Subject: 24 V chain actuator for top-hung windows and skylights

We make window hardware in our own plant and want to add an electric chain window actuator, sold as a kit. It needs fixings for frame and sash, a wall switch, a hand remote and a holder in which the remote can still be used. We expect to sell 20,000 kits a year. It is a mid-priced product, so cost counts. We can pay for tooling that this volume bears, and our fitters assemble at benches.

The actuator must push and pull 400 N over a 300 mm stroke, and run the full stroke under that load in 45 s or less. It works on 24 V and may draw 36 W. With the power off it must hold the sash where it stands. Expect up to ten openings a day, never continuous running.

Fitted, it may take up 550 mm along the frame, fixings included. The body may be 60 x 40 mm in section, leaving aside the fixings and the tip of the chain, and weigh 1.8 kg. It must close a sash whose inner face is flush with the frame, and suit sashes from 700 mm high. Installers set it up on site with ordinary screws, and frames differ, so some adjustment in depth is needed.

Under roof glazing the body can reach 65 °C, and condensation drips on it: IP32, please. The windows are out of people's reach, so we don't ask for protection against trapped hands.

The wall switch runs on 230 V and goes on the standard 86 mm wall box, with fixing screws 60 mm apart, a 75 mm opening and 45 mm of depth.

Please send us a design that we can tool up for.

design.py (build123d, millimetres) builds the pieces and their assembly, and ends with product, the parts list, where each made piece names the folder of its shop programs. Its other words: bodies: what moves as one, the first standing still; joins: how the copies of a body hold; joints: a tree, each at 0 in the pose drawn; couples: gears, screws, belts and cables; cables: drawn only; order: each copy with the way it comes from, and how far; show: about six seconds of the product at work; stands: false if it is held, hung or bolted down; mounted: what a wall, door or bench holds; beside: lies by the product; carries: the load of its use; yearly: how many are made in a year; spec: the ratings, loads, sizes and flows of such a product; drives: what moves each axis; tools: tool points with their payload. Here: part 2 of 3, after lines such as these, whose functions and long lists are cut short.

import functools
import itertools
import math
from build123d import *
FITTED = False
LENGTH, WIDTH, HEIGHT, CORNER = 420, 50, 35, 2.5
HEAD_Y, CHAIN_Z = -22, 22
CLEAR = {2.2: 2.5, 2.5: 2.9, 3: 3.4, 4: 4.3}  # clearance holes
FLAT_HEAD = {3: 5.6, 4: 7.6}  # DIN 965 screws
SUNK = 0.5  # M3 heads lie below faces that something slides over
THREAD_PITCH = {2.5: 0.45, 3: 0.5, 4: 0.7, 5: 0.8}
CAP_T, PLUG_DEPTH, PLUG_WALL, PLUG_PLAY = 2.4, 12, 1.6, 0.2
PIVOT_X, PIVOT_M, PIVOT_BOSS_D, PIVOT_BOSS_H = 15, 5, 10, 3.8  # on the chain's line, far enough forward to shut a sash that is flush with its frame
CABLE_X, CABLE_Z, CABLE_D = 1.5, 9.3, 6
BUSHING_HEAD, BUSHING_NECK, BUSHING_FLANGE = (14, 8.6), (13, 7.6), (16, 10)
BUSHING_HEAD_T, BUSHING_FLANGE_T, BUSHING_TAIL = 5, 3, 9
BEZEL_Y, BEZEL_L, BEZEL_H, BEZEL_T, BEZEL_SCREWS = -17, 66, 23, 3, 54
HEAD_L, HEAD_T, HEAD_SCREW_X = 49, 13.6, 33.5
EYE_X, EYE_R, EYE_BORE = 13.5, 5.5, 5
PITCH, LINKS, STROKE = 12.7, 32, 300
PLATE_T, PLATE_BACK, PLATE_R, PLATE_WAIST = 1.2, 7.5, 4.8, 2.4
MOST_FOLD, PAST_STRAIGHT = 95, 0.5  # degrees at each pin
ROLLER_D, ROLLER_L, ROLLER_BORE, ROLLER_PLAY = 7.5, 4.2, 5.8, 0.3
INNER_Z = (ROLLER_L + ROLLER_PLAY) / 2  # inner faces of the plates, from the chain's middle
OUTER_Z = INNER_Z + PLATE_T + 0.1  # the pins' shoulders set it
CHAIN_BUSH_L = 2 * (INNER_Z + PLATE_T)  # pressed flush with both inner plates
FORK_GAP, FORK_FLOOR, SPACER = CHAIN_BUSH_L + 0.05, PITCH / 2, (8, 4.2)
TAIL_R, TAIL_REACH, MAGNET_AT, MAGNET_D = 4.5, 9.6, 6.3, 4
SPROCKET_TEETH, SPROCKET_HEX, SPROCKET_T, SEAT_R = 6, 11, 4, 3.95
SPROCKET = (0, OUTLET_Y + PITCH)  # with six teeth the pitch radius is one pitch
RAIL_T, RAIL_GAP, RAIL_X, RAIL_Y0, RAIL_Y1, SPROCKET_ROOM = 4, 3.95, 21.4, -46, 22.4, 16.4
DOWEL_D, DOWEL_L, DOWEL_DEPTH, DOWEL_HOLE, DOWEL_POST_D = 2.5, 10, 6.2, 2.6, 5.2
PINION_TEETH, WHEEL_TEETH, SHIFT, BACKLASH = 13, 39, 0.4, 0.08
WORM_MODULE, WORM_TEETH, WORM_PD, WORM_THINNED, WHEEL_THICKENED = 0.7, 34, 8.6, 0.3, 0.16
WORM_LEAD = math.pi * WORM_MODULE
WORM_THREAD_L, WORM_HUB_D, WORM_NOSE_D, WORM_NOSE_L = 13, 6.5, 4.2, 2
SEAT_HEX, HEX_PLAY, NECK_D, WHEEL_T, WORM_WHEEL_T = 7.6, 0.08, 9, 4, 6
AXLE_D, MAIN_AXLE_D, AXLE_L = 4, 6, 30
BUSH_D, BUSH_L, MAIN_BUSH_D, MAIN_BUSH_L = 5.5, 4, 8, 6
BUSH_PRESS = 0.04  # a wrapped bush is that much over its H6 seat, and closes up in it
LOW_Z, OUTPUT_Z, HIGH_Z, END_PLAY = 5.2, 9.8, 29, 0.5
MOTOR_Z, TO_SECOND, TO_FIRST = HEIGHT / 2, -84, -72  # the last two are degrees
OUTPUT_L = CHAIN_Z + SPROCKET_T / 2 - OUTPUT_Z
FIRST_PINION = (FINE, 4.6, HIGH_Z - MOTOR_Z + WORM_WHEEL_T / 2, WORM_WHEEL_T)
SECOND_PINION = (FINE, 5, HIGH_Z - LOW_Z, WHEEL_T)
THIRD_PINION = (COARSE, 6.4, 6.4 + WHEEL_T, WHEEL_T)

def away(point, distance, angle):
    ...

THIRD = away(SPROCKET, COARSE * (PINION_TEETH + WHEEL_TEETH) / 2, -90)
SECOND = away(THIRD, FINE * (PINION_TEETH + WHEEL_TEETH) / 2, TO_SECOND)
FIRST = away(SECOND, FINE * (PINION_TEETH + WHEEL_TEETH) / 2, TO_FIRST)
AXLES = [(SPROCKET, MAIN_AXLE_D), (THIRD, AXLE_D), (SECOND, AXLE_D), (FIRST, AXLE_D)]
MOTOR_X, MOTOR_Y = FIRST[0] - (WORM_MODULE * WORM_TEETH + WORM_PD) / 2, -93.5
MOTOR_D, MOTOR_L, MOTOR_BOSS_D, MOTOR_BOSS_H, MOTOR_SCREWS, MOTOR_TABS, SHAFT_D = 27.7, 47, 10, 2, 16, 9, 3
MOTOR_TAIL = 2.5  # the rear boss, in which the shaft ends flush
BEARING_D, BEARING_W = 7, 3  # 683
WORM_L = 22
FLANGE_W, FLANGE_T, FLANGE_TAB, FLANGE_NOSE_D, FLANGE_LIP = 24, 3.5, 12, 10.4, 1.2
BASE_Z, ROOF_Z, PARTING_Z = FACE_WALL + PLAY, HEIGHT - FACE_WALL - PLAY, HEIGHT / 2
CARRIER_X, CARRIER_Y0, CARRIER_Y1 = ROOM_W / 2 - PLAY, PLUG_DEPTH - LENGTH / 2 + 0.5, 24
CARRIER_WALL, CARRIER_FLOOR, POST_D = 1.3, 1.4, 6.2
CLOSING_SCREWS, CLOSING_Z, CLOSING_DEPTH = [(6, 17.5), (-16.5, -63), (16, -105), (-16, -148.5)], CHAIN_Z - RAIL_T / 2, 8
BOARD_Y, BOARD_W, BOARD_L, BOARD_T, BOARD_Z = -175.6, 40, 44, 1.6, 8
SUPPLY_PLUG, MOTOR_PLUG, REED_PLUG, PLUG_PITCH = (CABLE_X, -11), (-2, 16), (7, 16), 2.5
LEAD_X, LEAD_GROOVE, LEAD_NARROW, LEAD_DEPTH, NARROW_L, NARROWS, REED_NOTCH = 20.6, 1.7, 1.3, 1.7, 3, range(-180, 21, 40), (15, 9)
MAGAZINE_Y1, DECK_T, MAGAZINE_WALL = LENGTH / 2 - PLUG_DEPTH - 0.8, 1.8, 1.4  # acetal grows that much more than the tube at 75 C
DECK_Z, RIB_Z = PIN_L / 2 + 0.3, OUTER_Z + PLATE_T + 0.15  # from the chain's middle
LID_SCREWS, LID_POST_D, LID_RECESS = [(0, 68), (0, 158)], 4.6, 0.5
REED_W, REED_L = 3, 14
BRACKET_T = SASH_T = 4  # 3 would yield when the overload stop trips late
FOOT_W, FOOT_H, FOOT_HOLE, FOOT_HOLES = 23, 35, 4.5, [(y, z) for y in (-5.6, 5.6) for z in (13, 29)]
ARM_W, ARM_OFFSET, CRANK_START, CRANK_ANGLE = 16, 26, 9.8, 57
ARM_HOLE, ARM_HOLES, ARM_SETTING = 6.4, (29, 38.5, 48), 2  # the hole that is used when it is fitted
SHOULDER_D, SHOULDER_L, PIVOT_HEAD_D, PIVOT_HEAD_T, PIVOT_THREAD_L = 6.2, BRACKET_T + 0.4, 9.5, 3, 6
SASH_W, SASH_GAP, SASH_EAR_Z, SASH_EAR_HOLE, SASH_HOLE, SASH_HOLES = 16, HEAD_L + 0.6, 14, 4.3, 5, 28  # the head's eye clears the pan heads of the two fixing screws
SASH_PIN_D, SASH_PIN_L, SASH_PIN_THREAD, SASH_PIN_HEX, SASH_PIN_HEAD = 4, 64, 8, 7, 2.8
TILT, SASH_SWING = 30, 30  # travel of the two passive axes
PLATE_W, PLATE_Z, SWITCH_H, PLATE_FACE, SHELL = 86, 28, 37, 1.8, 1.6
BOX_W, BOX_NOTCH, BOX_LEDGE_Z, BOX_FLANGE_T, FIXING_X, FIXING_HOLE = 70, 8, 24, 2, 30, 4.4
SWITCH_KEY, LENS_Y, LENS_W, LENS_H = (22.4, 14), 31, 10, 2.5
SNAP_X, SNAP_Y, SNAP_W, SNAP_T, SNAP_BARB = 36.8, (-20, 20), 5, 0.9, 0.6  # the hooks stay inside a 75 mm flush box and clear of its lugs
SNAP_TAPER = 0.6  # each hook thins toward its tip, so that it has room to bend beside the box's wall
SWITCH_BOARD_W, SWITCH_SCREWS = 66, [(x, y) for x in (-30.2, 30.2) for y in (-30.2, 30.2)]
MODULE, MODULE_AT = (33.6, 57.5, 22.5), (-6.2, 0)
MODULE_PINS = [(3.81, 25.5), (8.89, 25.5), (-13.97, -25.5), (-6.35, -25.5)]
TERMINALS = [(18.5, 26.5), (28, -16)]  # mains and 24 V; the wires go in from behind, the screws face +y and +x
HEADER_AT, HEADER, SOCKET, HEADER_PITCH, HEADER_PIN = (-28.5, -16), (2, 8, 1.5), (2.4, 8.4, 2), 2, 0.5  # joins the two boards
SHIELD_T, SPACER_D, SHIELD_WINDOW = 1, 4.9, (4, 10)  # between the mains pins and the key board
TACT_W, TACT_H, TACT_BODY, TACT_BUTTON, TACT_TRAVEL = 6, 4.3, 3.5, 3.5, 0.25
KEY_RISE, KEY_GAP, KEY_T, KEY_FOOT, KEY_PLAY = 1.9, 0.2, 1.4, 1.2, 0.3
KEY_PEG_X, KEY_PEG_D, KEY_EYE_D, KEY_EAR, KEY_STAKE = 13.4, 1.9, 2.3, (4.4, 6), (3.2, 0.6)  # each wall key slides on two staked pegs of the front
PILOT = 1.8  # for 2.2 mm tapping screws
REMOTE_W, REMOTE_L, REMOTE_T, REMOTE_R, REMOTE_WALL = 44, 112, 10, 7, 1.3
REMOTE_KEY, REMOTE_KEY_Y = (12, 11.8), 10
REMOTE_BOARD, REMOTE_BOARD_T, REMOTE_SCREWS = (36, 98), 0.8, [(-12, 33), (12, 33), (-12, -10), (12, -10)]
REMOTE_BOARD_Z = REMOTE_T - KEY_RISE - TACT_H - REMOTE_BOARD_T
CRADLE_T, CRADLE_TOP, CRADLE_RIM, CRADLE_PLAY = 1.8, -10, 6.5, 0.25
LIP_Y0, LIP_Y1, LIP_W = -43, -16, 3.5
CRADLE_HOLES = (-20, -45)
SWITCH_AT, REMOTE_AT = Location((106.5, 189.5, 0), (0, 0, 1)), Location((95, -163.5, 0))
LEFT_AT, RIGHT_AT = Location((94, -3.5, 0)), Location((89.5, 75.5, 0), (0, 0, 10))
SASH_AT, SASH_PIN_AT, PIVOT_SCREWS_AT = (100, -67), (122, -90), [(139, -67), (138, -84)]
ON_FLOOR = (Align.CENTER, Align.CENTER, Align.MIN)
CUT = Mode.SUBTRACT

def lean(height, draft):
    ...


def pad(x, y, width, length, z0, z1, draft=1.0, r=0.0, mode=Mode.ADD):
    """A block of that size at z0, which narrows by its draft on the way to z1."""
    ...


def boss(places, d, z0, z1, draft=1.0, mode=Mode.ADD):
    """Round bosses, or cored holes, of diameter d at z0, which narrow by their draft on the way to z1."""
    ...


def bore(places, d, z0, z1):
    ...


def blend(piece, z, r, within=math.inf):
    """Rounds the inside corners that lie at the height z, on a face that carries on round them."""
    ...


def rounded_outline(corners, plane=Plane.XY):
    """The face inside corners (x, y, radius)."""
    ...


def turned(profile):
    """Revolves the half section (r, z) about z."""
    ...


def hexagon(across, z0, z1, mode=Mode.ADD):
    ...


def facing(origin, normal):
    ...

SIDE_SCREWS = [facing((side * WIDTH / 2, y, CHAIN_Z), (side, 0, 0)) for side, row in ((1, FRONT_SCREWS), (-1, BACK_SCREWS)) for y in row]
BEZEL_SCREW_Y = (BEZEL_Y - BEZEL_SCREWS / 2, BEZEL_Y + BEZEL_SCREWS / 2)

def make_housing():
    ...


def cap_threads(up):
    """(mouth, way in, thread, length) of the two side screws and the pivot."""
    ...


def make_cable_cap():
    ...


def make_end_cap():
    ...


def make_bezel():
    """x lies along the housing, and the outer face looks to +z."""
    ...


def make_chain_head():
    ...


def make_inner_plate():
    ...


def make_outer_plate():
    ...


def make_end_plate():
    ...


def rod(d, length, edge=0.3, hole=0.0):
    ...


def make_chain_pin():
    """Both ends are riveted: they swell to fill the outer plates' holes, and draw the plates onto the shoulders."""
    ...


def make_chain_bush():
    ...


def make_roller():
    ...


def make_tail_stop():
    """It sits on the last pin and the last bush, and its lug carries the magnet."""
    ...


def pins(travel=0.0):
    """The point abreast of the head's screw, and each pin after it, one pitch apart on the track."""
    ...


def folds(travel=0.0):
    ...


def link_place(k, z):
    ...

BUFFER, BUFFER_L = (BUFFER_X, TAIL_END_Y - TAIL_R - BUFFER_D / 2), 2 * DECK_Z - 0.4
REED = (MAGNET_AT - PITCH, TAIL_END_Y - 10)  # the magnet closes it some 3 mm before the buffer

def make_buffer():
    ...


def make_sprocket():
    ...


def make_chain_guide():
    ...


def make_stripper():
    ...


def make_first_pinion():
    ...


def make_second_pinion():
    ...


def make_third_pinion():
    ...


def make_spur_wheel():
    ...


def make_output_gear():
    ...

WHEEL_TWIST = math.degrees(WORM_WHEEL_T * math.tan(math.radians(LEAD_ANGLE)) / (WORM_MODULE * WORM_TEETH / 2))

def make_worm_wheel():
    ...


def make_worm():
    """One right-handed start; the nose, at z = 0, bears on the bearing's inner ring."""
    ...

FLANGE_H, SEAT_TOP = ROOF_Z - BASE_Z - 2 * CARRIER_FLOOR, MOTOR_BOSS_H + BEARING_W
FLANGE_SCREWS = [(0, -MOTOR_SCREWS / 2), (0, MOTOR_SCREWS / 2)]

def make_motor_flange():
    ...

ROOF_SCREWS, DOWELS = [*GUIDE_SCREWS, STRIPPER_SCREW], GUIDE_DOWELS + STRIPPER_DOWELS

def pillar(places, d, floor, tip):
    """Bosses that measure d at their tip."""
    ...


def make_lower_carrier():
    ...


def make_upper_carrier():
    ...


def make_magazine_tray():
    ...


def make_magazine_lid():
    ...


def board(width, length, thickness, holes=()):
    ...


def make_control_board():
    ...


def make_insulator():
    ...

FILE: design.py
# ---------------------------------------------------------------- mounting kit

def arm_corners(hand):
    """The cranked arm, from the end of the bend round to it again."""
    run, tip, r = 1 / math.tan(math.radians(CRANK_ANGLE)), ARM_HOLES[-1] + ARM_W / 2, ARM_W / 2
    low, high, start = ARM_OFFSET - r, ARM_OFFSET + r, 2 * BRACKET_T + 0.6
    corners = [(CRANK_START, -FOOT_W / 2, 2), (CRANK_START + (low + FOOT_W / 2) * run, low, 3), (tip, low, r - 0.01), (tip, high, r - 0.01),
               (start + (high - FOOT_W / 2) * run, high, 3), (start, FOOT_W / 2, 1)]
    return [(x, hand * y, r) for x, y, r in corners]


def bend(x, way, width, t):
    """The quarter turn that rises from the sheet, with its outer face at x and the sheet along way."""
    with BuildSketch(Plane.XZ) as quarter, Locations((x + way * 2 * t, 2 * t)):
        Circle(2 * t)
        Circle(t, mode=CUT)
        Rectangle(2 * t, 2 * t, align=(Align.MAX if way > 0 else Align.MIN, Align.MAX), mode=Mode.INTERSECT)
    extrude(quarter.sketch, width / 2, both=True)


def upright(width, top, r, t):
    return rounded_outline([(-width / 2, 2 * t, 0), (width / 2, 2 * t, 0), (width / 2, top, r), (-width / 2, top, r)], Plane.YZ)


FOOT_R = 1.5


def make_left_bracket():
    with BuildPart() as bracket:
        extrude(rounded_outline([(2 * BRACKET_T, -FOOT_W / 2, 0), *arm_corners(1), (2 * BRACKET_T, FOOT_W / 2, 0)]), BRACKET_T)
        bend(0, 1, FOOT_W, BRACKET_T)
        extrude(upright(FOOT_W, FOOT_H, FOOT_R, BRACKET_T), BRACKET_T)
        bore([(x, ARM_OFFSET) for x in ARM_HOLES], ARM_HOLE, 0, BRACKET_T)
        with BuildSketch(Plane.YZ), Locations(*FOOT_HOLES):
            Circle(FOOT_HOLE / 2)
        extrude(amount=BRACKET_T, mode=CUT)
    return bracket.part


def make_right_bracket():
    left = make_left_bracket()
    with BuildPart() as bracket:
        mirror(left, about=Plane.XZ)
    return bracket.part


SASH_EAR_R = SASH_W / 2 - 0.5
SASH_L, SASH_EAR_H = SASH_GAP + 2 * SASH_T, SASH_EAR_Z + SASH_EAR_R


def make_sash_bracket():
    with BuildPart() as bracket:
        Box(SASH_L - 4 * SASH_T, SASH_W, SASH_T, align=ON_FLOOR)
        for side in (-1, 1):
            bend(side * SASH_L / 2, -side, SASH_W, SASH_T)
            extrude(Pos(side * SASH_L / 2) * upright(SASH_W, SASH_EAR_H, SASH_EAR_R, SASH_T), -side * SASH_T)
        bore([(-SASH_HOLES / 2, 0), (SASH_HOLES / 2, 0)], SASH_HOLE, 0, SASH_T)
        with Locations(Plane.YZ), Locations((0, SASH_EAR_Z)):
            Cylinder(SASH_EAR_HOLE / 2, SASH_L, mode=CUT)
    return bracket.part


def make_sash_pin():
    with BuildPart() as pin:
        turned([(0, -SASH_PIN_L), (SASH_PIN_D / 2 - 0.5, -SASH_PIN_L), (SASH_PIN_D / 2, 0.5 - SASH_PIN_L), (SASH_PIN_D / 2, 0), (0, 0)])
        hexagon(SASH_PIN_HEX, 0, SASH_PIN_HEAD)
    return pin.part


PIVOT_SOCKET, PIVOT_SOCKET_DEPTH = 4, 2.4


def make_pivot_screw():
    """The shoulder, from z = 0 up, is a little longer than the bracket is thick. It is tightened onto the cap with thread lock."""
    top = SHOULDER_L + PIVOT_HEAD_T
    with BuildPart() as screw:
        turned([(0, -PIVOT_THREAD_L), (PIVOT_M / 2 - 0.5, -PIVOT_THREAD_L), (PIVOT_M / 2, 0.5 - PIVOT_THREAD_L), (PIVOT_M / 2, 0), (SHOULDER_D / 2, 0), (SHOULDER_D / 2, SHOULDER_L),
                (PIVOT_HEAD_D / 2, SHOULDER_L), (PIVOT_HEAD_D / 2, top - 0.5), (PIVOT_HEAD_D / 2 - 0.5, top), (0, top)])
        hexagon(PIVOT_SOCKET, top - PIVOT_SOCKET_DEPTH, top, CUT)
    return screw.part


# ---------------------------------------------------------------- wall switch and remote

KEY_BOARD_Z = SWITCH_H - KEY_RISE - TACT_H - BOARD_T
FLANGE_Z, SHIELD_Z = PLATE_Z - BOX_FLANGE_T, KEY_BOARD_Z - SHIELD_T
SCALLOP_R = 4.2  # room for the fixing screws
FIXINGS = [(-FIXING_X, 0), (FIXING_X, 0)]


def key_rows(size, middle=0):
    """Open, stop and close."""
    return [middle + k * (size[1] + KEY_GAP) for k in (1, 0, -1)]


def key_window(size, middle, top, face):
    pad(0, middle, size[0] + 2 * KEY_GAP, 3 * size[1] + 4 * KEY_GAP, top, top - face, -1, 0.6, CUT)


def key_base(face):
    return KEY_RISE - face - KEY_PLAY - KEY_FOOT


def key(size, face, arrow, ears=False):
    """z = 0 rests on the switch's button; two feet lie under the cover's face. Ears on the feet take the cover's pegs."""
    width, length = size
    base, mark = key_base(face), 0.42 * length
    with BuildPart() as piece:
        pad(0, 0, width, length, base, KEY_RISE, 1, 0.5)
        pad(0, 0, width + 2.4, length - 3, base, base + KEY_FOOT, 1)
        if ears:
            pad(0, 0, 2 * KEY_PEG_X + KEY_EAR[0], KEY_EAR[1], base, base + KEY_FOOT, 1, 1.5)
            boss([(-KEY_PEG_X, 0), (KEY_PEG_X, 0)], KEY_EYE_D, base, base + KEY_FOOT, -1, CUT)
        pad(0, 0, width - 2 * KEY_FOOT, length - 2 * KEY_FOOT, base, KEY_RISE - KEY_T, 1, mode=CUT)
        boss([(0, 0)], TACT_BUTTON + 0.5, KEY_RISE - KEY_T, 0)
        blend(piece, KEY_RISE - KEY_T, 0.4)
        with BuildSketch(Plane.XY.offset(KEY_RISE)) as sign:
            if arrow:
                Polygon((-0.65 * mark, -mark / 2), (0.65 * mark, -mark / 2), (0, 0.6 * mark), align=None)
            else:
                Rectangle(1.4 * mark, 0.6 * mark)
            offset(amount=-0.6, kind=Kind.INTERSECTION, mode=CUT)
        extrude(amount=-0.25, mode=CUT)
    return piece.part


def make_switch_arrow_key():
    return key(SWITCH_KEY, PLATE_FACE, arrow=True, ears=True)


def make_switch_stop_key():
    return key(SWITCH_KEY, PLATE_FACE, arrow=False, ears=True)


def make_remote_arrow_key():
    return key(REMOTE_KEY, REMOTE_WALL, arrow=True)


def make_remote_stop_key():
    return key(REMOTE_KEY, REMOTE_WALL, arrow=False)


KEY_PEGS = [(side * KEY_PEG_X, y) for side in (-1, 1) for y in key_rows(SWITCH_KEY)]
STAKE_Z = SWITCH_H - KEY_RISE + key_base(PLATE_FACE) - TACT_TRAVEL - 0.25  # the heads leave the keys their travel


def switch_front_moulding(peg_end):
    under = SWITCH_H - PLATE_FACE
    with BuildPart() as front:
        pad(0, 0, PLATE_W, PLATE_W, PLATE_Z, SWITCH_H, 1, 1.5)
        chamfer(front.faces().sort_by(Axis.Z)[-1].edges(), 0.8)
        pad(0, 0, PLATE_W - 2 * SHELL, PLATE_W - 2 * SHELL, PLATE_Z, under, 1, 1, CUT)
        blend(front, under, 0.6)
        key_window(SWITCH_KEY, 0, SWITCH_H, PLATE_FACE)
        pad(0, LENS_Y, LENS_W + 0.2, LENS_H + 0.2, SWITCH_H, under, -1, 0.6, CUT)
        inner, tip, root = SNAP_X - SNAP_T, SNAP_X + SNAP_BARB, FLANGE_Z - 2.5
        boss(KEY_PEGS, KEY_PEG_D, under, peg_end, 0.5)
        for side, y in itertools.product((-1, 1), SNAP_Y):  # arms that snap through the box's flange; their 45 degree backs let go under a screwdriver
            with BuildSketch(Plane.XZ.offset(-y)):
                Polygon(*[(side * x, z) for x, z in ((inner - SNAP_TAPER, under), (inner, root), (SNAP_X - 0.3, root), (tip, FLANGE_Z - SNAP_BARB - 0.4), (tip, FLANGE_Z - SNAP_BARB), (SNAP_X, FLANGE_Z),
                                                     (SNAP_X, PLATE_Z), (tip, PLATE_Z), (tip + 0.1, under))], align=None)
            with BuildPart(mode=Mode.PRIVATE) as taper:
                pad(side * SNAP_X, y, 10, SNAP_W, under, root, 0.7)
            add(extrude(amount=SNAP_W, both=True, mode=Mode.PRIVATE) & taper.part)
    return front.part


def make_switch_front():
    with BuildPart() as front:
        add(switch_front_moulding(STAKE_Z))
        boss(KEY_PEGS, KEY_STAKE[0], STAKE_Z, STAKE_Z - KEY_STAKE[1], 0)
    return front.part


def make_lens():
    with BuildPart() as lens:
        pad(0, 0, LENS_W, LENS_H, 0, PLATE_FACE, 1, 0.6)
        pad(0, 0, LENS_W + 2, LENS_H + 2, 0, -1.2, 1, 0.6)
    return lens.part


def box_body(wall):
    """The rear box, less wall all round."""
    width, narrow = BOX_W - 2 * wall, BOX_W - 2 * BOX_NOTCH - 2 * wall
    top = PLATE_Z if wall else FLANGE_Z
    grown = 2 * lean(top - FLANGE_Z, 1)
    with BuildPart() as body:
        pad(0, 0, width + grown, width + grown, top, BOX_LEDGE_Z - 2 + 2 * bool(wall), 1, 1.5)
        pad(0, 0, width + grown, narrow + grown, top, wall, 1, 1.5)
        pad(0, 0, narrow + grown, width + grown, top, wall, 1, 1.5)
        for side in (-1, 1):
            pad(side * (FIXING_X + 5), 0, 2 * (SCALLOP_R + wall + 5), 2 * (SCALLOP_R + wall), top, 0, -1, SCALLOP_R + wall - 0.1, CUT)
    return body.part


TERMINAL_WINDOW, TERMINAL_WINDOW_Z = (11, 14), 23.5  # wide and deep; the top of the slot


def box_windows():
    """The potted module stands in the floor and sheds its heat there. Each terminal's wires come straight in through the floor, and its screws are reached from the side."""
    pad(*MODULE_AT, MODULE[0] + 0.8, MODULE[1] + 0.8, 0, SHELL + 1, 1, 0.8, CUT)
    for place, angle, size in zip(TERMINALS, (90, 0), (TERMINAL_WINDOW, TERMINAL_WINDOW[::-1])):
        pad(*away(place, 3, angle), *size, 0, TERMINAL_WINDOW_Z, 1.5, 1.5, CUT)


def make_switch_box():
    with BuildPart() as box:
        pad(0, 0, PLATE_W - 0.6, PLATE_W - 0.6, PLATE_Z, FLANGE_Z, 1, 1.5)
        add(box_body(0))
        pillar(SWITCH_SCREWS, 4.6, BOX_LEDGE_Z - 2, BOX_LEDGE_Z - 8.2)
        add(box_body(SHELL), mode=CUT)
        blend(box, SHELL, 0.6)
        boss(SWITCH_SCREWS, PILOT + 0.05, BOX_LEDGE_Z, BOX_LEDGE_Z - 7, 0.5, CUT)
        bore(FIXINGS, FIXING_HOLE, FLANGE_Z, PLATE_Z)
        for side, y in itertools.product((-1, 1), SNAP_Y):
            pad(side * (SNAP_X - 1.1), y, 2.4, SNAP_W + 0.3, FLANGE_Z, PLATE_Z, -1, mode=CUT)
        box_windows()
    return box.part


NOTCH_R = SCALLOP_R + SHELL + 0.6


def switch_board_corners():
    """Two notches lead a driver to the fixing screws."""
    edge, x, y = SWITCH_BOARD_W / 2, FIXING_X - NOTCH_R, NOTCH_R
    half = [(edge, -edge, 1.5), (edge, -y, 1), (x, -y, 2), (x, y, 2), (edge, y, 1), (edge, edge, 1.5)]
    return half + [(-u, -v, r) for u, v, r in half]


HEADER_PINS = [(0, k * HEADER_PITCH) for k in (1.5, 0.5, -0.5, -1.5)]


def make_key_board():
    with BuildPart() as piece:
        extrude(rounded_outline(switch_board_corners()), BOARD_T)
        bore(SWITCH_SCREWS, CLEAR[2.2], 0, BOARD_T)
        bore([(HEADER_AT[0] + x, HEADER_AT[1] + y) for x, y in HEADER_PINS], 0.8, 0, BOARD_T)
    return piece.part


def make_power_board():
    with BuildPart() as piece:
        add(make_key_board())
        bore([(MODULE_AT[0] + x, MODULE_AT[1] + y) for x, y in MODULE_PINS], 1.3, 0, BOARD_T)
    return piece.part


def make_shield():
    """It stands on the power board by four spacers and carries the key board; the header stands in its window."""
    low = BOX_LEDGE_Z + BOARD_T
    with BuildPart() as shield:
        extrude(rounded_outline(switch_board_corners(), Plane.XY.offset(SHIELD_Z)), SHIELD_T, taper=2)
        boss(SWITCH_SCREWS, SPACER_D, SHIELD_Z, low)
        for z in (low, KEY_BOARD_Z):
            boss(SWITCH_SCREWS, CLEAR[2.2], SHIELD_Z, z, -1, CUT)
        pad(*HEADER_AT, *SHIELD_WINDOW, SHIELD_Z, KEY_BOARD_Z, -2, 0.6, CUT)
    return shield.part


SEAM_Z, REMOTE_SIDE, LAP, LAP_GAP = REMOTE_T / 2, 2, 1, 0.08  # the halves overlap by half their side wall


def remote_shell(outer, edge):
    way = 1 if outer > SEAM_Z else -1
    with BuildPart() as shell:
        pad(0, 0, REMOTE_W, REMOTE_L, SEAM_Z, outer, 1.5, REMOTE_R)
        fillet(shell.faces().sort_by(Axis.Z)[-1 if way > 0 else 0].edges(), edge)
        pad(0, 0, REMOTE_W - 2 * REMOTE_SIDE, REMOTE_L - 2 * REMOTE_SIDE, SEAM_Z, outer - way * REMOTE_WALL, 1.5, REMOTE_R - REMOTE_SIDE, CUT)
    return shell.part


def make_remote_front():
    under, board_top = REMOTE_T - REMOTE_WALL, REMOTE_BOARD_Z + REMOTE_BOARD_T
    with BuildPart() as front:
        add(remote_shell(REMOTE_T, 1.2))
        pad(0, 0, REMOTE_W - REMOTE_SIDE, REMOTE_L - REMOTE_SIDE, SEAM_Z, SEAM_Z + LAP + 0.1, 1.5, REMOTE_R - REMOTE_SIDE / 2, CUT)
        key_window(REMOTE_KEY, REMOTE_KEY_Y, REMOTE_T, REMOTE_WALL)
        pillar(REMOTE_SCREWS, 4.6, under, board_top)
        boss(REMOTE_SCREWS, PILOT + 0.05, board_top, under + 0.3, 0.5, CUT)
    return front.part


REMOTE_SCREW_Z = 1.9


def make_remote_back():
    with BuildPart() as back:
        add(remote_shell(0, 1.2))
        with BuildSketch(Plane.XY.offset(SEAM_Z)):
            for inset, mode in ((REMOTE_SIDE / 2 + LAP_GAP, Mode.ADD), (REMOTE_SIDE, CUT)):
                RectangleRounded(REMOTE_W - 2 * inset, REMOTE_L - 2 * inset, REMOTE_R - inset, mode=mode)
        extrude(amount=LAP)
        pillar(REMOTE_SCREWS, 6.8, REMOTE_WALL, REMOTE_BOARD_Z)
        boss(REMOTE_SCREWS, 4.7, 0, REMOTE_SCREW_Z, 1, CUT)
        bore(REMOTE_SCREWS, CLEAR[2.2], 0, REMOTE_BOARD_Z)
        pillar([(0, y) for y in key_rows(REMOTE_KEY, REMOTE_KEY_Y)], 1.5, REMOTE_WALL, REMOTE_BOARD_Z)  # under the keys
    return back.part


def make_remote_board():
    return board(*REMOTE_BOARD, REMOTE_BOARD_T, REMOTE_SCREWS)


SLOT_W, SLOT_END, LIP_Z = REMOTE_W + 2 * CRADLE_PLAY, -REMOTE_L / 2 - 0.05, CRADLE_T + REMOTE_T + CRADLE_PLAY
LIP_MID, LIP_L = (LIP_Y0 + LIP_Y1) / 2, LIP_Y1 - LIP_Y0


def lip_windows(mode=CUT):
    for side in (-1, 1):
        pad(side * (SLOT_W - LIP_W - 0.6) / 2, LIP_MID, LIP_W + 0.6, LIP_L, LIP_Z, 0, -0.6, mode=mode)


def make_cradle():
    width, end = SLOT_W + 2 * CRADLE_T + 0.4, SLOT_END - CRADLE_T
    with BuildPart() as cradle:
        pad(0, end + 50, width, 100, 0, CRADLE_RIM, 1, REMOTE_R + CRADLE_T)
        pad(0, CRADLE_TOP + 50, 2 * width, 100, CRADLE_RIM, 0, 1, mode=CUT)
        pad(0, SLOT_END + 50, SLOT_W, 100, CRADLE_T, CRADLE_RIM, -1, REMOTE_R, CUT)
        with BuildPart() as lips:
            pad(0, LIP_MID, width, LIP_L, 0, LIP_Z + SHELL, 1)
            fillet(lips.faces().sort_by(Axis.Z)[-1].edges().filter_by(Axis.Y), 2)
            pad(0, LIP_MID, SLOT_W, 2 * LIP_L, LIP_Z, 0, -0.6, mode=CUT)
            pad(0, LIP_MID, SLOT_W - 2 * LIP_W, 2 * LIP_L, LIP_Z, LIP_Z + SHELL, -10, mode=CUT)
        lip_windows()
        with Locations(*[(0, y, CRADLE_T) for y in CRADLE_HOLES]):
            CounterSinkHole(CLEAR[3] / 2, FLAT_HEAD[3] / 2, CRADLE_T, 90)
    return cradle.part


# ---------------------------------------------------------------- bought parts

def cross_recess(d, top):
    for angle in (0, 90):
        with BuildSketch(Plane.XZ.rotated((0, 0, angle))) as wing:
            Polygon((-0.5 * d, top), (-0.15 * d, top - 0.45 * d), (0.15 * d, top - 0.45 * d), (0.5 * d, top), align=None)
        extrude(wing.sketch, 0.11 * d, both=True, mode=CUT)


def flat_screw(m, length):
    """DIN 965."""
    with BuildPart() as screw:
        turned([(0, -length), (m / 2 - 0.35, -length), (m / 2, 0.35 - length), (m / 2, (m - FLAT_HEAD[m]) / 2), (FLAT_HEAD[m] / 2 - 0.1, -0.1), (FLAT_HEAD[m] / 2 - 0.1, 0), (0, 0)])
        cross_recess(m, 0)
    return screw.part


def pan_screw(d, length, head_d, head_h, point=0.35):
    with BuildPart() as screw:
        turned([(0, -length), (max(d / 2 - point, 0.2), -length), (d / 2, point - length), (d / 2, 0), (head_d / 2, 0), (head_d / 2, 0.5 * head_h), (0.3 * head_d, head_h), (0, head_h)])
        cross_recess(d, head_h)
    return screw.part


def make_lock_nut():
    """ISO 10511 M4."""
    with BuildPart() as nut:
        hexagon(7, 0, 3.2)
        turned([(0, 3.2), (3.3, 3.2), (3.3, 4.4), (2.8, 5), (0, 5)])
        bore([(0, 0)], SASH_PIN_D, 0, 5)
    return nut.part


def make_motor():
    with BuildPart() as motor:
        boss([(0, 0)], MOTOR_D, 5.5 - MOTOR_L, 0, 0)
        fillet(motor.faces().sort_by(Axis.Z)[-1].edges(), 0.9)
        boss([(0, 0)], MOTOR_D - 1, -MOTOR_L, 5.5 - MOTOR_L, 0)
        boss([(0, 0)], MOTOR_BOSS_D, -MOTOR_L - MOTOR_TAIL, MOTOR_BOSS_H, 0)
        with Locations((0, -MOTOR_TABS, -MOTOR_L - 2.5), (0, MOTOR_TABS, -MOTOR_L - 2.5)):
            Box(2.8, 0.4, 5)
        bore([(0, 0)], 5.6, MOTOR_BOSS_H - 0.4, MOTOR_BOSS_H)
        bore([(0, 0)], SHAFT_D + 0.04, -MOTOR_L - MOTOR_TAIL, MOTOR_BOSS_H)
        bore(FLANGE_SCREWS, 2.5, -6, 0)
    return motor.part


def make_motor_shaft():
    """Its rear end lies open and stands on the anvil while the worm is pressed flush with its tip, so that no bearing takes the press."""
    return rod(SHAFT_D, MOTOR_TAIL + MOTOR_L + SEAT_TOP + WORM_L, 0.2)


def make_bushing():
    """It is moulded onto the cord's sheath. The soft head is pushed through the cap from inside, and the flange takes a pull on the cord."""
    inside = -CAP_T - BUSHING_FLANGE_T
    with BuildPart() as bushing:
        for size, z0, z1 in ((BUSHING_FLANGE, inside, -CAP_T), (BUSHING_NECK, -CAP_T, 0), (BUSHING_HEAD, 0, BUSHING_HEAD_T)):
            with BuildSketch(Plane.XY.offset(z0)):
                SlotOverall(*size)
            extrude(amount=z1 - z0)
        fillet(bushing.faces().sort_by(Axis.Z)[-1].edges(), 1)
        boss([(0, 0)], CABLE_D + 2.4, inside, -BUSHING_TAIL, 4)
        bore([(0, 0)], CABLE_D, -BUSHING_TAIL, BUSHING_HEAD_T)
    return bushing.part


def brick(width, length, height, r=0.5):
    with BuildPart() as piece:
        pad(0, 0, width, length, 0, height, 0, r)
    return piece.part


def make_power_module():
    with BuildPart() as module:
        add(brick(*MODULE))
        boss(MODULE_PINS, 1, MODULE[2], MODULE[2] + BOARD_T + 1, 0)
    return module.part


def make_header():
    with BuildPart() as header:
        add(brick(*HEADER, 0.2))
        boss(HEADER_PINS, HEADER_PIN, -BOARD_T - 0.8, HEADER[2] + SOCKET[2] - 0.3, 0)
    return header.part


def make_socket():
    """It hangs under z = 0."""
    with BuildPart() as socket:
        pad(0, 0, *SOCKET[:2], -SOCKET[2], 0, 0, 0.2)
        bore(HEADER_PINS, HEADER_PIN, -SOCKET[2], -0.3)
        boss(HEADER_PINS, HEADER_PIN, 0, BOARD_T + 0.8, 0)
    return socket.part


def make_tact_switch():
    with BuildPart() as body:
        Box(TACT_W, TACT_W, TACT_BODY, align=ON_FLOOR)
        with GridLocations(0, 4.5, 1, 2):
            Box(9, 0.7, 0.3, align=ON_FLOOR)
        bore([(0, 0)], TACT_BUTTON + 0.2, TACT_BODY - 0.8 - TACT_TRAVEL, TACT_BODY)
    return body.part


def make_tact_button():
    with BuildPart() as button:
        boss([(0, 0)], TACT_BUTTON, TACT_BODY - 0.8, TACT_H, 0)
    return button.part


# ---------------------------------------------------------------- places

def meshing(angle, teeth, toward, other):
    """The angle of a gear of other teeth, which lies toward a gear that stands at angle."""
    return toward + 180 + (180 - (angle - toward) * teeth) / other


SEATED = next(p for p in pins() if p[0] < 0 and p[1] < SPROCKET[1])
OUTPUT_ANGLE = math.degrees(math.atan2(SEATED[1] - SPROCKET[1], SEATED[0]))
THIRD_ANGLE = meshing(OUTPUT_ANGLE, WHEEL_TEETH, -90, PINION_TEETH)
SECOND_ANGLE = meshing(THIRD_ANGLE, WHEEL_TEETH, TO_SECOND, PINION_TEETH)
FIRST_ANGLE = meshing(SECOND_ANGLE, WHEEL_TEETH, TO_FIRST, PINION_TEETH)
WORM_ANGLE = 180 + WORM_TEETH * (FIRST_ANGLE + WHEEL_TWIST / 2 - 180) + 360 * (MOTOR_Y + SEAT_TOP + WORM_L - WORM_THREAD_L - FIRST[1]) / WORM_LEAD + 180


def at(point, z, angle=0.0):
    return Location((*point, z), (0, 0, angle))


FLIP = Rot(180, 0, 0)
MOTOR_AT = facing((MOTOR_X, MOTOR_Y, MOTOR_Z), (0, 1, 0)).location
BUSHES = [(THIRD, LOW_Z, THIRD_PINION[2]), (SECOND, LOW_Z, SECOND_PINION[2]), (FIRST, HIGH_Z - FIRST_PINION[2], FIRST_PINION[2])]
HEAD_AT, SASH_PIN_X = (HEAD_SCREW_X, HEAD_Y), HEAD_SCREW_X + EYE_X
IN_CRADLE = REMOTE_AT * Pos(0, 0, CRADLE_T)
KEY_PLACES = [*(SWITCH_AT * Pos(0, y, KEY_BOARD_Z + BOARD_T) for y in key_rows(SWITCH_KEY)),
              *(IN_CRADLE * Pos(0, y, REMOTE_BOARD_Z + REMOTE_BOARD_T) for y in key_rows(REMOTE_KEY, REMOTE_KEY_Y))]
KEY_CAPS = [place * at((0, 0), TACT_H, 180 * (k % 3 == 2)) for k, place in enumerate(KEY_PLACES)]

if FITTED:  # the feet lie on the window frame, and the sash bracket on the sash, toward +x
    END_Y = LENGTH / 2 + CAP_T
    LEFT_AT, RIGHT_AT = (Plane((PIVOT_X + ARM_HOLES[ARM_SETTING], side * (END_Y + 0.1), CHAIN_Z - ARM_OFFSET), (-1, 0, 0), (0, side, 0)).location for side in (1, -1))
    PIVOT_SCREW_PLACES = [facing((PIVOT_X, side * END_Y, CHAIN_Z), (0, side, 0)).location for side in (-1, 1)]
    SASH_PLACE = facing((SASH_PIN_X + SASH_EAR_Z, HEAD_Y, CHAIN_Z), (-1, 0, 0)).location
    SASH_PIN_PLACE = facing((SASH_PIN_X, HEAD_Y - SASH_L / 2, CHAIN_Z), (0, -1, 0)).location
else:
    PIVOT_SCREW_PLACES = [at(place, SHOULDER_L + PIVOT_HEAD_T) * FLIP for place in PIVOT_SCREWS_AT]
    SASH_PLACE = at(SASH_AT, 0, 90)
    SASH_PIN_PLACE = facing((*SASH_PIN_AT, SASH_PIN_HEX / 2), (0, -1, 0)).location

if __name__ == "__main__":
    end_plate, inner_plate, outer_plate = make_end_plate(), make_inner_plate(), make_outer_plate()
    chain_pin, chain_bush, roller, dowel = make_chain_pin(), make_chain_bush(), make_roller(), rod(DOWEL_D, DOWEL_L, 0.25)
    spur_wheel, pivot_screw, tact_switch, tact_button = make_spur_wheel(), make_pivot_screw(), make_tact_switch(), make_tact_button()
    switch_arrow, remote_arrow = make_switch_arrow_key(), make_remote_arrow_key()
    axle, bush, main_bush = rod(AXLE_D, AXLE_L), rod(BUSH_D + BUSH_PRESS, BUSH_L, 0.15, AXLE_D + 0.04), rod(MAIN_BUSH_D + BUSH_PRESS, MAIN_BUSH_L, 0.2, MAIN_AXLE_D + 0.04)
    side_screw, bezel_screw, closing_screw, guide_screw = flat_screw(4, 6), flat_screw(3, 8), flat_screw(3, 20), flat_screw(3, 12)
    motor_screw, lock_nut = pan_screw(2.5, 6, 5, 2.1), make_lock_nut()
    switch_screw, short_screw = pan_screw(2.2, 13, 4.2, 1.8, 1.7), pan_screw(2.2, 6.5, 4.2, 1.8, 1.7)
    assembly = Compound(children=[
        Location() * make_housing(),  # Housing-1
        facing((0, -LENGTH / 2, HEIGHT / 2), (0, 1, 0)).location * make_cable_cap(),  # Cable cap-1
        facing((0, LENGTH / 2, HEIGHT / 2), (0, -1, 0)).location * make_end_cap(),  # End cap-1
        *[seat.location * side_screw for seat in SIDE_SCREWS],  # Side screw
        facing((CABLE_X, -LENGTH / 2 - CAP_T, CABLE_Z), (0, -1, 0)).location * make_bushing(),  # Cable bushing-1
        facing((WIDTH / 2, BEZEL_Y, CHAIN_Z), (1, 0, 0)).location * make_bezel(),  # Bezel-1
        *[facing((WIDTH / 2 + BEZEL_T - SUNK, y, CHAIN_Z), (1, 0, 0)).location * bezel_screw for y in BEZEL_SCREW_Y],  # Bezel screw
        at(HEAD_AT, CHAIN_Z) * make_chain_head(),  # Chain head-1
        at(HEAD_AT, CHAIN_Z + HEAD_T / 2) * flat_screw(4, 20),  # Head screw-1
        at(HEAD_AT, CHAIN_Z - HEAD_T / 2) * FLIP * lock_nut,  # Lock nut-1
        at(HEAD_AT, CHAIN_Z - INNER_Z) * rod(SPACER[0], 2 * INNER_Z, 0.2, SPACER[1]),  # Head spacer-1
        *[link_place(1, z) * end_plate for z in (-INNER_Z - PLATE_T, INNER_Z)],  # End plate
        *[link_place(k, z) * inner_plate for k in range(3, LINKS, 2) for z in (-INNER_Z - PLATE_T, INNER_Z)],  # Inner plate
        *[link_place(k, z) * outer_plate for k in range(2, LINKS + 1, 2) for z in (-OUTER_Z - PLATE_T, OUTER_Z)],  # Outer plate
        *[at(place, CHAIN_Z) * chain_pin for place in pins()[1:]],  # Chain pin
        *[at(place, CHAIN_Z - CHAIN_BUSH_L / 2) * chain_bush for place in pins()[1:-1]],  # Chain bush
        *[at(place, CHAIN_Z - ROLLER_L / 2) * roller for place in pins()[1:-2]],  # Roller
        link_place(LINKS, -ROLLER_L / 2) * make_tail_stop(),  # Tail stop-1
        link_place(LINKS, -MAGNET_D / 2) * Pos(-PITCH / 2, MAGNET_AT) * rod(MAGNET_D, MAGNET_D, 0.15),  # Magnet-1
        Location() * make_lower_carrier(),  # Lower carrier-1
        Location() * make_upper_carrier(),  # Upper carrier-1
        *[at(place, ROOF_Z - SUNK) * closing_screw for place in CLOSING_SCREWS],  # Carrier screw
        at((0, 0), CHAIN_Z - RAIL_T / 2) * make_chain_guide(),  # Chain guide-1
        at((0, 0), CHAIN_Z - RAIL_T / 2) * make_stripper(),  # Stripper-1
        *[at(place, ROOF_Z - SUNK) * guide_screw for place in ROOF_SCREWS],  # Guide screw
        *[at(place, CLOSING_Z - DOWEL_DEPTH) * dowel for place in DOWELS],  # Dowel
        at(SPROCKET, BASE_Z) * rod(MAIN_AXLE_D, AXLE_L),  # Main axle-1
        *[at(place, BASE_Z) * axle for place, _ in AXLES[1:]],  # Axle
        *[at(SPROCKET, z) * main_bush for z in (OUTPUT_Z, OUTPUT_Z + OUTPUT_L - MAIN_BUSH_L)],  # Main bush
        *[at(place, z) * bush for place, low, length in BUSHES for z in (low, low + length - BUSH_L)],  # Bush
        at(SPROCKET, CHAIN_Z - SPROCKET_T / 2, OUTPUT_ANGLE) * make_sprocket(),  # Sprocket-1
        at(SPROCKET, OUTPUT_Z, OUTPUT_ANGLE) * make_output_gear(),  # Output gear-1
        at(THIRD, LOW_Z + THIRD_PINION[2], THIRD_ANGLE) * FLIP * make_third_pinion(),  # Third pinion-1
        at(THIRD, LOW_Z, THIRD_ANGLE) * spur_wheel,  # Spur wheel-1
        at(SECOND, LOW_Z, SECOND_ANGLE) * make_second_pinion(),  # Second pinion-1
        at(SECOND, HIGH_Z - WHEEL_T, SECOND_ANGLE) * spur_wheel,  # Spur wheel-2
        at(FIRST, HIGH_Z, FIRST_ANGLE) * FLIP * make_first_pinion(),  # First pinion-1
        at(FIRST, MOTOR_Z - WORM_WHEEL_T / 2, FIRST_ANGLE) * make_worm_wheel(),  # Worm wheel-1
        MOTOR_AT * at((0, 0), SEAT_TOP, WORM_ANGLE) * make_worm(),  # Worm-1
        MOTOR_AT * make_motor(),  # Motor-1
        MOTOR_AT * Pos(0, 0, -MOTOR_L - MOTOR_TAIL) * make_motor_shaft(),  # Motor shaft-1
        MOTOR_AT * make_motor_flange(),  # Motor flange-1
        *[MOTOR_AT * at(place, FLANGE_T) * motor_screw for place in FLANGE_SCREWS],  # Motor screw
        MOTOR_AT * Pos(0, 0, MOTOR_BOSS_H) * rod(BEARING_D, BEARING_W, 0.15, 4.4),  # Bearing outer ring-1
        MOTOR_AT * Pos(0, 0, MOTOR_BOSS_H) * rod(4.3, BEARING_W, 0.05, SHAFT_D),  # Bearing inner ring-1
        at((0, BOARD_Y), BASE_Z + CARRIER_FLOOR) * make_insulator(),  # Insulator-1
        at((0, BOARD_Y), BOARD_Z) * make_control_board(),  # Control board-1
        at((0, 0), CHAIN_Z) * make_magazine_tray(),  # Magazine tray-1
        at((0, 0), CHAIN_Z) * make_magazine_lid(),  # Magazine lid-1
        *[at(place, CHAIN_Z + DECK_Z + DECK_T) * short_screw for place in LID_SCREWS],  # Lid screw
        at(BUFFER, CHAIN_Z - DECK_Z + BUFFER_L / 2) * make_buffer(),  # Buffer-1
        at(REED, CHAIN_Z + DECK_Z + DECK_T) * brick(REED_W, REED_L, REED_W),  # Reed switch-1
        LEFT_AT * make_left_bracket(),  # Left bracket-1
        RIGHT_AT * make_right_bracket(),  # Right bracket-1
        *[place * pivot_screw for place in PIVOT_SCREW_PLACES],  # Pivot screw
        SASH_PLACE * make_sash_bracket(),  # Sash bracket-1
        SASH_PIN_PLACE * make_sash_pin(),  # Sash pin-1
        SASH_PIN_PLACE * Pos(0, 0, -SASH_L) * FLIP * lock_nut,  # Lock nut-2
        SWITCH_AT * make_switch_box(),  # Switch box-1
        SWITCH_AT * make_switch_front(),  # Switch front-1
        SWITCH_AT * Pos(0, LENS_Y, SWITCH_H - PLATE_FACE) * make_lens(),  # Lens-1
        SWITCH_AT * Pos(0, 0, BOX_LEDGE_Z) * make_power_board(),  # Power board-1
        SWITCH_AT * at(MODULE_AT, BOX_LEDGE_Z - MODULE[2]) * make_power_module(),  # Power module-1
        SWITCH_AT * Pos(0, 0, KEY_BOARD_Z) * make_key_board(),  # Key board-1
        SWITCH_AT * at(HEADER_AT, BOX_LEDGE_Z + BOARD_T) * make_header(),  # Pin header-1
        SWITCH_AT * at(HEADER_AT, KEY_BOARD_Z) * make_socket(),  # Header socket-1
        SWITCH_AT * make_shield(),  # Shield-1
        *[SWITCH_AT * at(place, KEY_BOARD_Z + BOARD_T) * switch_screw for place in SWITCH_SCREWS],  # Switch screw
        *[KEY_CAPS[k] * switch_arrow for k in (0, 2)],  # Switch arrow key
        KEY_CAPS[1] * make_switch_stop_key(),  # Switch stop key-1
        REMOTE_AT * make_cradle(),  # Cradle-1
        IN_CRADLE * make_remote_back(),  # Remote back-1
        IN_CRADLE * make_remote_front(),  # Remote front-1
        IN_CRADLE * Pos(0, 0, REMOTE_BOARD_Z) * make_remote_board(),  # Remote board-1
        *[IN_CRADLE * at(place, REMOTE_SCREW_Z) * FLIP * short_screw for place in REMOTE_SCREWS],  # Remote screw
        *[KEY_CAPS[k] * remote_arrow for k in (3, 5)],  # Remote arrow key
        KEY_CAPS[4] * make_remote_stop_key(),  # Remote stop key-1
        *[place * tact_switch for place in KEY_PLACES],  # Key switch
        *[place * tact_button for place in KEY_PLACES],  # Key switch button
    ])


# ---------------------------------------------------------------- product

def copies(name, *numbers):
    return [f"{name}-{n}" for n in numbers]


def made(name, material, finish, **more):
    return {name: {"folder": name.lower().replace(" ", "_"), "material": material, "finish": finish, **more}}


def bought(name, what, material, finish, grams, **more):
    return {name: {"bought": what, "material": material, "finish": finish, "grams": grams, **more}}


def thread(male, m, start, end):
    return {"male": male, "d": m, "pitch": THREAD_PITCH[m], "from": list(start), "to": list(end)}


def flat_screws(name, m, length, grams):
    return bought(name, f"countersunk screw DIN 965 M{m}x{length}, cross recess, with locking patch", "stainless steel", "stainless steel", grams,
                  threads=[thread(True, m, (0, 0, (m - FLAT_HEAD[m]) / 2), (0, 0, -length))])


def cap_thread_list(up):
    return [thread(False, m, mouth, Vector(mouth) + Vector(way) * length) for mouth, way, m, length in cap_threads(up)]


STAINLESS, HARD_STRIP, GEAR_STEEL, WHITE = "stainless steel 304", "stainless spring steel 301", "case-hardening steel 16MnCr5", "#eef2f4 plastic"
MOTOR = "brushed DC motor 395, 24 V, 6000 rpm, 24 mN m rated, 3 mm shaft open at the rear"
TACT = "tactile switch 6 x 6 x 4.3, surface mount, 3.5 N"
pieces = {
    **made("Housing", "aluminium 6063-T6", "#d4d4d2 anodised aluminium"),
    **made("Cable cap", "zinc", "black paint", threads=cap_thread_list(-1)), **made("End cap", "zinc", "black paint", threads=cap_thread_list(1)),
    **made("Bezel", "acetal (POM)", "black plastic"), **made("Chain head", "aluminium 6063-T6", "black anodised"),
    **made("Inner plate", HARD_STRIP, "stainless steel"), **made("Outer plate", HARD_STRIP, "stainless steel"), **made("End plate", HARD_STRIP, "stainless steel"),
    **made("Chain pin", "stainless steel 420", "stainless steel", set=True), **made("Chain bush", "stainless steel 420", "stainless steel"), **made("Roller", "stainless steel 420", "stainless steel"),
    **made("Tail stop", "zinc", "zinc"), **made("Buffer", "rubber NBR", "black rubber"),
    **made("Lower carrier", "zinc", "zinc"), **made("Upper carrier", "zinc", "zinc"), **made("Motor flange", "zinc", "zinc"),
    **made("Chain guide", "alloy steel 42CrMo4", "blackened steel"), **made("Stripper", "alloy steel 42CrMo4", "blackened steel"), **made("Sprocket", "alloy steel 42CrMo4", "blackened steel"),
    **made("Output gear", GEAR_STEEL, "steel"), **made("Spur wheel", GEAR_STEEL, "steel"),
    **made("First pinion", GEAR_STEEL, "steel"), **made("Second pinion", GEAR_STEEL, "steel"), **made("Third pinion", GEAR_STEEL, "steel"),
    **made("Worm wheel", "acetal (POM)", "#f0ead8 plastic"), **made("Worm", "brass C360", "brass"),
    **made("Magazine tray", "acetal (POM)", "#f0ead8 plastic"), **made("Magazine lid", "acetal (POM)", "#f0ead8 plastic"),
    **made("Control board", "FR4", "green"), **made("Insulator", "PET", "white plastic"),
    **made("Left bracket", STAINLESS, "stainless steel"), **made("Right bracket", STAINLESS, "stainless steel"), **made("Sash bracket", STAINLESS, "stainless steel"),
    **made("Pivot screw", STAINLESS, "stainless steel", threads=[thread(True, PIVOT_M, (0, 0, -0.8), (0, 0, -PIVOT_THREAD_L))]),
    **made("Sash pin", STAINLESS, "stainless steel", threads=[thread(True, SASH_PIN_D, (0, 0, SASH_PIN_THREAD - SASH_PIN_L), (0, 0, -SASH_PIN_L))]),
    **made("Switch box", "PC-ABS V0", "#e6e6e4 plastic"), **made("Switch front", "PC-ABS V0", WHITE, set=True), **made("Lens", "PC", "#d5dbdf plastic"),
    **made("Shield", "PC-ABS V0", "#e6e6e4 plastic"),
    **made("Switch arrow key", "PC-ABS V0", WHITE), **made("Switch stop key", "PC-ABS V0", WHITE), **made("Power board", "FR4", "green"), **made("Key board", "FR4", "green"),
    **made("Remote back", "ABS", WHITE), **made("Remote front", "ABS", WHITE), **made("Remote arrow key", "ABS", WHITE), **made("Remote stop key", "ABS", WHITE),
    **made("Remote board", "FR4", "green"), **made("Cradle", "ABS", "#f6f6f3 plastic"),
    **bought("Motor", MOTOR, "steel", "zinc steel", 98, threads=[thread(False, 2.5, (*place, 0), (*place, -3)) for place in FLANGE_SCREWS]),
    **bought("Motor shaft", MOTOR, "steel", "steel", 4),
    "Bearing outer ring": {"bought": "BEARING 683"}, "Bearing inner ring": {"bought": "BEARING 683"}, "Magnet": {"bought": "MAGNET 4x4"},
    **bought("Axle", "hardened and ground dowel pin 4 h6 x 30, steel", "hardened steel, 60 HRC", "ground steel", 2.96),
    **bought("Main axle", "hardened and ground dowel pin 6 h6 x 30, steel", "hardened steel, 60 HRC", "ground steel", 6.6),
    **bought("Bush", "wrapped composite bush 4 x 5.5 x 4", "mild steel strip with sintered bronze and PTFE lining", "bronze", 0.34),
    **bought("Main bush", "wrapped composite bush 6 x 8 x 6", "mild steel strip with sintered bronze and PTFE lining", "bronze", 0.99),
    **bought("Reed switch", "moulded reed switch 14 x 3 x 3, normally open, 100 V 0.5 A, with lead and plug", "pa6", "black plastic", 1),
    **bought("Cable bushing", "oval strain relief, moulded onto the 6 mm cord of a bought cord set", "TPE", "black rubber", 1.2),
    **bought("Power module", "encapsulated AC-DC power module HLK-30M24, 230 V to 24 V, 30 W, 1.25 A", "pbt", "black plastic", 72),
    **bought("Pin header", "low pin header, 4 ways, 2 mm pitch", "pa6", "black plastic", 0.1), **bought("Header socket", "low socket strip, 4 ways, 2 mm pitch", "pa6", "black plastic", 0.1),
    **bought("Head spacer", "spacer 8 x 4.2 x 4.5", "stainless steel", "stainless steel", 1.3), "Dowel": {"bought": "ISO2338 2.5x10"},
    **bought("Key switch", TACT, "pa6", "black plastic", 0.25), **bought("Key switch button", TACT, "pom", "grey plastic", 0.03),
    **flat_screws("Side screw", 4, 6, 0.8), **flat_screws("Head screw", 4, 20, 2), **flat_screws("Bezel screw", 3, 8, 0.5),
    **flat_screws("Carrier screw", 3, 20, 1.1), **flat_screws("Guide screw", 3, 12, 0.7),
    "Motor screw": {"bought": "ISO7045 M2.5x6"}, "Lock nut": {"bought": "ISO10511 M4", "finish": "stainless steel"},
    "Switch screw": {"bought": "TAPPING 2.2x13"}, "Remote screw": {"bought": "TAPPING 2.2x6.5"}, "Lid screw": {"bought": "TAPPING 2.2x6.5"},
}

KEYS = ["switch open", "switch stop", "switch close", "remote open", "remote stop", "remote close"]
KEY_COPIES = ["Switch arrow key-1", "Switch stop key-1", "Switch arrow key-2", "Remote arrow key-1", "Remote stop key-1", "Remote arrow key-2"]
REMOTE = ["Remote back-1", "Remote front-1", "Remote board-1", *copies("Remote screw", 1, 2, 3, 4), *copies("Key switch", 4, 5, 6)]
WALL_SWITCH = ["Switch box-1", "Switch front-1", "Lens-1", "Power board-1", "Power module-1", "Shield-1", "Key board-1", "Pin header-1", "Header socket-1",
               *copies("Switch screw", 1, 2, 3, 4), *copies("Key switch", 1, 2, 3)]
KIT = ["Left bracket-1", "Right bracket-1", *copies("Pivot screw", 1, 2), "Sash bracket-1", "Sash pin-1", "Lock nut-2"]
CLUSTERS = {
    "sprocket": (SPROCKET, ["Output gear-1", "Sprocket-1", *copies("Main bush", 1, 2)]),
    "third gear": (THIRD, ["Third pinion-1", "Spur wheel-1", *copies("Bush", 1, 2)]),
    "second gear": (SECOND, ["Second pinion-1", "Spur wheel-2", *copies("Bush", 3, 4)]),
    "worm wheel": (FIRST, ["First pinion-1", "Worm wheel-1", *copies("Bush", 5, 6)]),
}


def link_plates(k):
    return copies("End plate", 1, 2) if k == 1 else copies("Inner plate", k - 2, k - 1) if k % 2 else copies("Outer plate", k - 1, k)


def link_pins(k):
    """The bushes of an inner link, or the pins of an outer one."""
    return copies("Chain bush" if k % 2 else "Chain pin", *(n for n in (k - 1, k) if n))


def link(k):
    rollers = copies("Roller", *(n for n in (k - 1, k) if k % 2 and 0 < n < LINKS - 1))
    return [*link_plates(k), *link_pins(k), *rollers, *(["Tail stop-1", "Magnet-1"] if k == LINKS else [])]


bodies = {
    "body": [],
    # the head's screw and nut clamp the fork, the end plates and the spacer between them into one
    "link 1": ["Chain head-1", "Head screw-1", "Lock nut-1", "Head spacer-1", *link(1)],
    **{f"link {k}": link(k) for k in range(2, LINKS + 1)},
    **{name: members for name, (_, members) in CLUSTERS.items()},
    "rotor": ["Motor shaft-1", "Worm-1", "Bearing inner ring-1"],
    **{name: [cap, f"Key switch button-{k + 1}"] for k, (name, cap) in enumerate(zip(KEYS, KEY_COPIES))},
}

joins = [
    *([pin, plate, "press" if k % 2 else "stake"] for k in range(1, LINKS + 1) for pin in link_pins(k) for plate in link_plates(k)),
    ["Magnet-1", "Tail stop-1", "glue"], ["Cable bushing-1", "Cable cap-1", "snap"], ["Insulator-1", "Lower carrier-1", "glue"],  # the insulator is self-adhesive
    *([axle, "Lower carrier-1", "press"] for axle in ["Main axle-1", *copies("Axle", 1, 2, 3), *copies("Dowel", 1, 2, 3, 4)]),
    *([bush, members[0], "press"] for _, members in CLUSTERS.values() for bush in members[2:]),
    ["Worm-1", "Motor shaft-1", "press"], ["Bearing inner ring-1", "Motor shaft-1", "press"], ["Bearing outer ring-1", "Motor flange-1", "press"],
    # the hexagons carry the torque; retaining compound takes up the steel wheels' play on them
    ["Worm wheel-1", "First pinion-1", "press"], ["Spur wheel-1", "Third pinion-1", "glue"], ["Spur wheel-2", "Second pinion-1", "glue"],
    ["Buffer-1", "Magazine tray-1", "press"], ["Reed switch-1", "Magazine lid-1", "press"],
    ["Pin header-1", "Power board-1", "solder"], ["Header socket-1", "Key board-1", "solder"],
    ["Switch front-1", "Switch box-1", "snap"], ["Lens-1", "Switch front-1", "glue"], ["Power module-1", "Power board-1", "solder"],
    *([f"Key switch-{k + 1}", "Key board-1" if k < 3 else "Remote board-1", "solder"] for k in range(6)),
    *([cap, f"Key switch button-{k + 1}", "rests"] for k, cap in enumerate(KEY_COPIES)),  # each key is captive in its cover
]


def folded(travel):
    """The hinges of the chain at that travel."""
    return {f"fold {k + 1}": round(now - closed, 2) for k, (now, closed) in enumerate(zip(folds(travel), folds()))}


Z = [0, 0, 1]
joints = [
    # the sprocket drives the chain, its own butting plates guide it, and the tail's buffer stops it
    {"name": "chain", "type": "slide", "on": "body", "moves": "link 1", "at": [*HEAD_AT, CHAIN_Z], "axis": [1, 0, 0], "range": [0, STROKE]},
    *({"name": f"fold {k + 1}", "type": "hinge", "on": f"link {k + 1}", "moves": f"link {k + 2}", "at": [*pins()[k + 1], CHAIN_Z], "axis": Z,
       "range": [-MOST_FOLD - closed, PAST_STRAIGHT - closed], "limp": True} for k, closed in enumerate(folds())),
    *({"name": name, "type": "hinge", "on": "body", "moves": name, "at": [*place, MOTOR_Z], "axis": Z} for name, (place, _) in CLUSTERS.items()),
    {"name": "rotor", "type": "hinge", "on": "body", "moves": "rotor", "at": [MOTOR_X, MOTOR_Y, MOTOR_Z], "axis": [0, 1, 0]},
    *({"name": name, "type": "slide", "on": "body", "moves": name, "at": list(KEY_CAPS[k].position), "axis": [0, 0, -1], "range": [0, TACT_TRAVEL],
       "holds_by": [f"Key switch-{k + 1}", f"Key switch button-{k + 1}"]} for k, name in enumerate(KEYS)),
]

if FITTED:  # the body swings in the fixed brackets, not they on it
    bodies |= {"window frame": KIT[:2], "sash": KIT[4:]}
    joints += [
        {"name": "body pivot", "type": "hinge", "on": "body", "moves": "window frame", "at": [PIVOT_X, 0, CHAIN_Z], "axis": [0, 1, 0], "range": [0, TILT], "holds_by": "load"},
        {"name": "sash pin", "type": "hinge", "on": "link 1", "moves": "sash", "at": [SASH_PIN_X, HEAD_Y, CHAIN_Z], "axis": [0, 1, 0], "range": [-SASH_SWING, SASH_SWING], "holds_by": "load"},
    ]
    IN_THE_WAY = {}
else:
    IN_THE_WAY = {"left bracket": ("Left bracket-1", LEFT_AT, [0.94, 0.34, 0], 64), "sash bracket": ("Sash bracket-1", SASH_PLACE, [0, -1, 0], 10)}
    for name, (copy, place, way, travel) in IN_THE_WAY.items():
        bodies[name] = [copy]
        joints.append({"name": name, "type": "slide", "on": "body", "moves": name, "at": list(place.position), "axis": way, "range": [0, travel], "loose": True})

STAGE, FEED = -WHEEL_TEETH / PINION_TEETH, SPROCKET_TEETH * PITCH / 360
couples = [
    {"follows": "sprocket", "drive": "chain", "ratio": 1 / FEED, "between": ["Sprocket-1", "Roller-2"]},
    {"follows": "third gear", "drive": "sprocket", "ratio": STAGE, "between": ["Third pinion-1", "Output gear-1"]},
    {"follows": "second gear", "drive": "third gear", "ratio": STAGE, "between": ["Second pinion-1", "Spur wheel-1"]},
    {"follows": "worm wheel", "drive": "second gear", "ratio": STAGE, "between": ["First pinion-1", "Spur wheel-2"]},
    {"follows": "rotor", "drive": "worm wheel", "ratio": WORM_TEETH, "between": ["Worm-1", "Worm wheel-1"]},
]


def lead(d, finish, *points):
    """A cable on the body, through these points."""
    points = [Vector(p) for p in points]
    steps = [(b - a).normalized() for a, b in zip(points, points[1:])]
    ways = [(a + b).normalized() for a, b in zip([steps[0], *steps], [*steps, steps[-1]])]
    return {"d": d, "finish": finish, "through": [["body", list(p), list(way)] for p, way in zip(points, ways)]}


def on_board(plug, side, rise):
    return plug[0] + side * PLUG_PITCH / 2, BOARD_Y + plug[1], BOARD_Z + BOARD_T + rise


def to_plug(plug, side, z):
    """From a loop of slack, which lets the board be drawn out of the tube, along at the height z and down into the plug."""
    x, y, _ = on_board(plug, side, 0)
    return (x, LOOP_Y + 5, z), (x, y - 7, z), (x, y, z - 7), on_board(plug, side, 0.6)


LOOP_Y, LEAD_Z = CARRIER_Y0 + 5, ROOF_Z - 0.9
REED_RUN = [(REED[0], REED[1] + REED_L / 2), (REED[0] + 2, REED[1] + 15), (7, REED[1] + 21), (LEAD_X - 2, REED[1] + 13),
            *((LEAD_X, y) for y in (REED[1] + 1, CARRIER_Y1 + 4, -90, -183, -187)), (18, CARRIER_Y0 + 5)]
CABLE_ENTRY, CORE_D, MOTOR_LEAD_D, REED_LEAD_D = -LENGTH / 2 - CAP_T, 1.6, 1.2, 1.4
TAB_Y, ON_TABLE = MOTOR_Y - MOTOR_L - 4.6, CABLE_D / 2 + 0.2
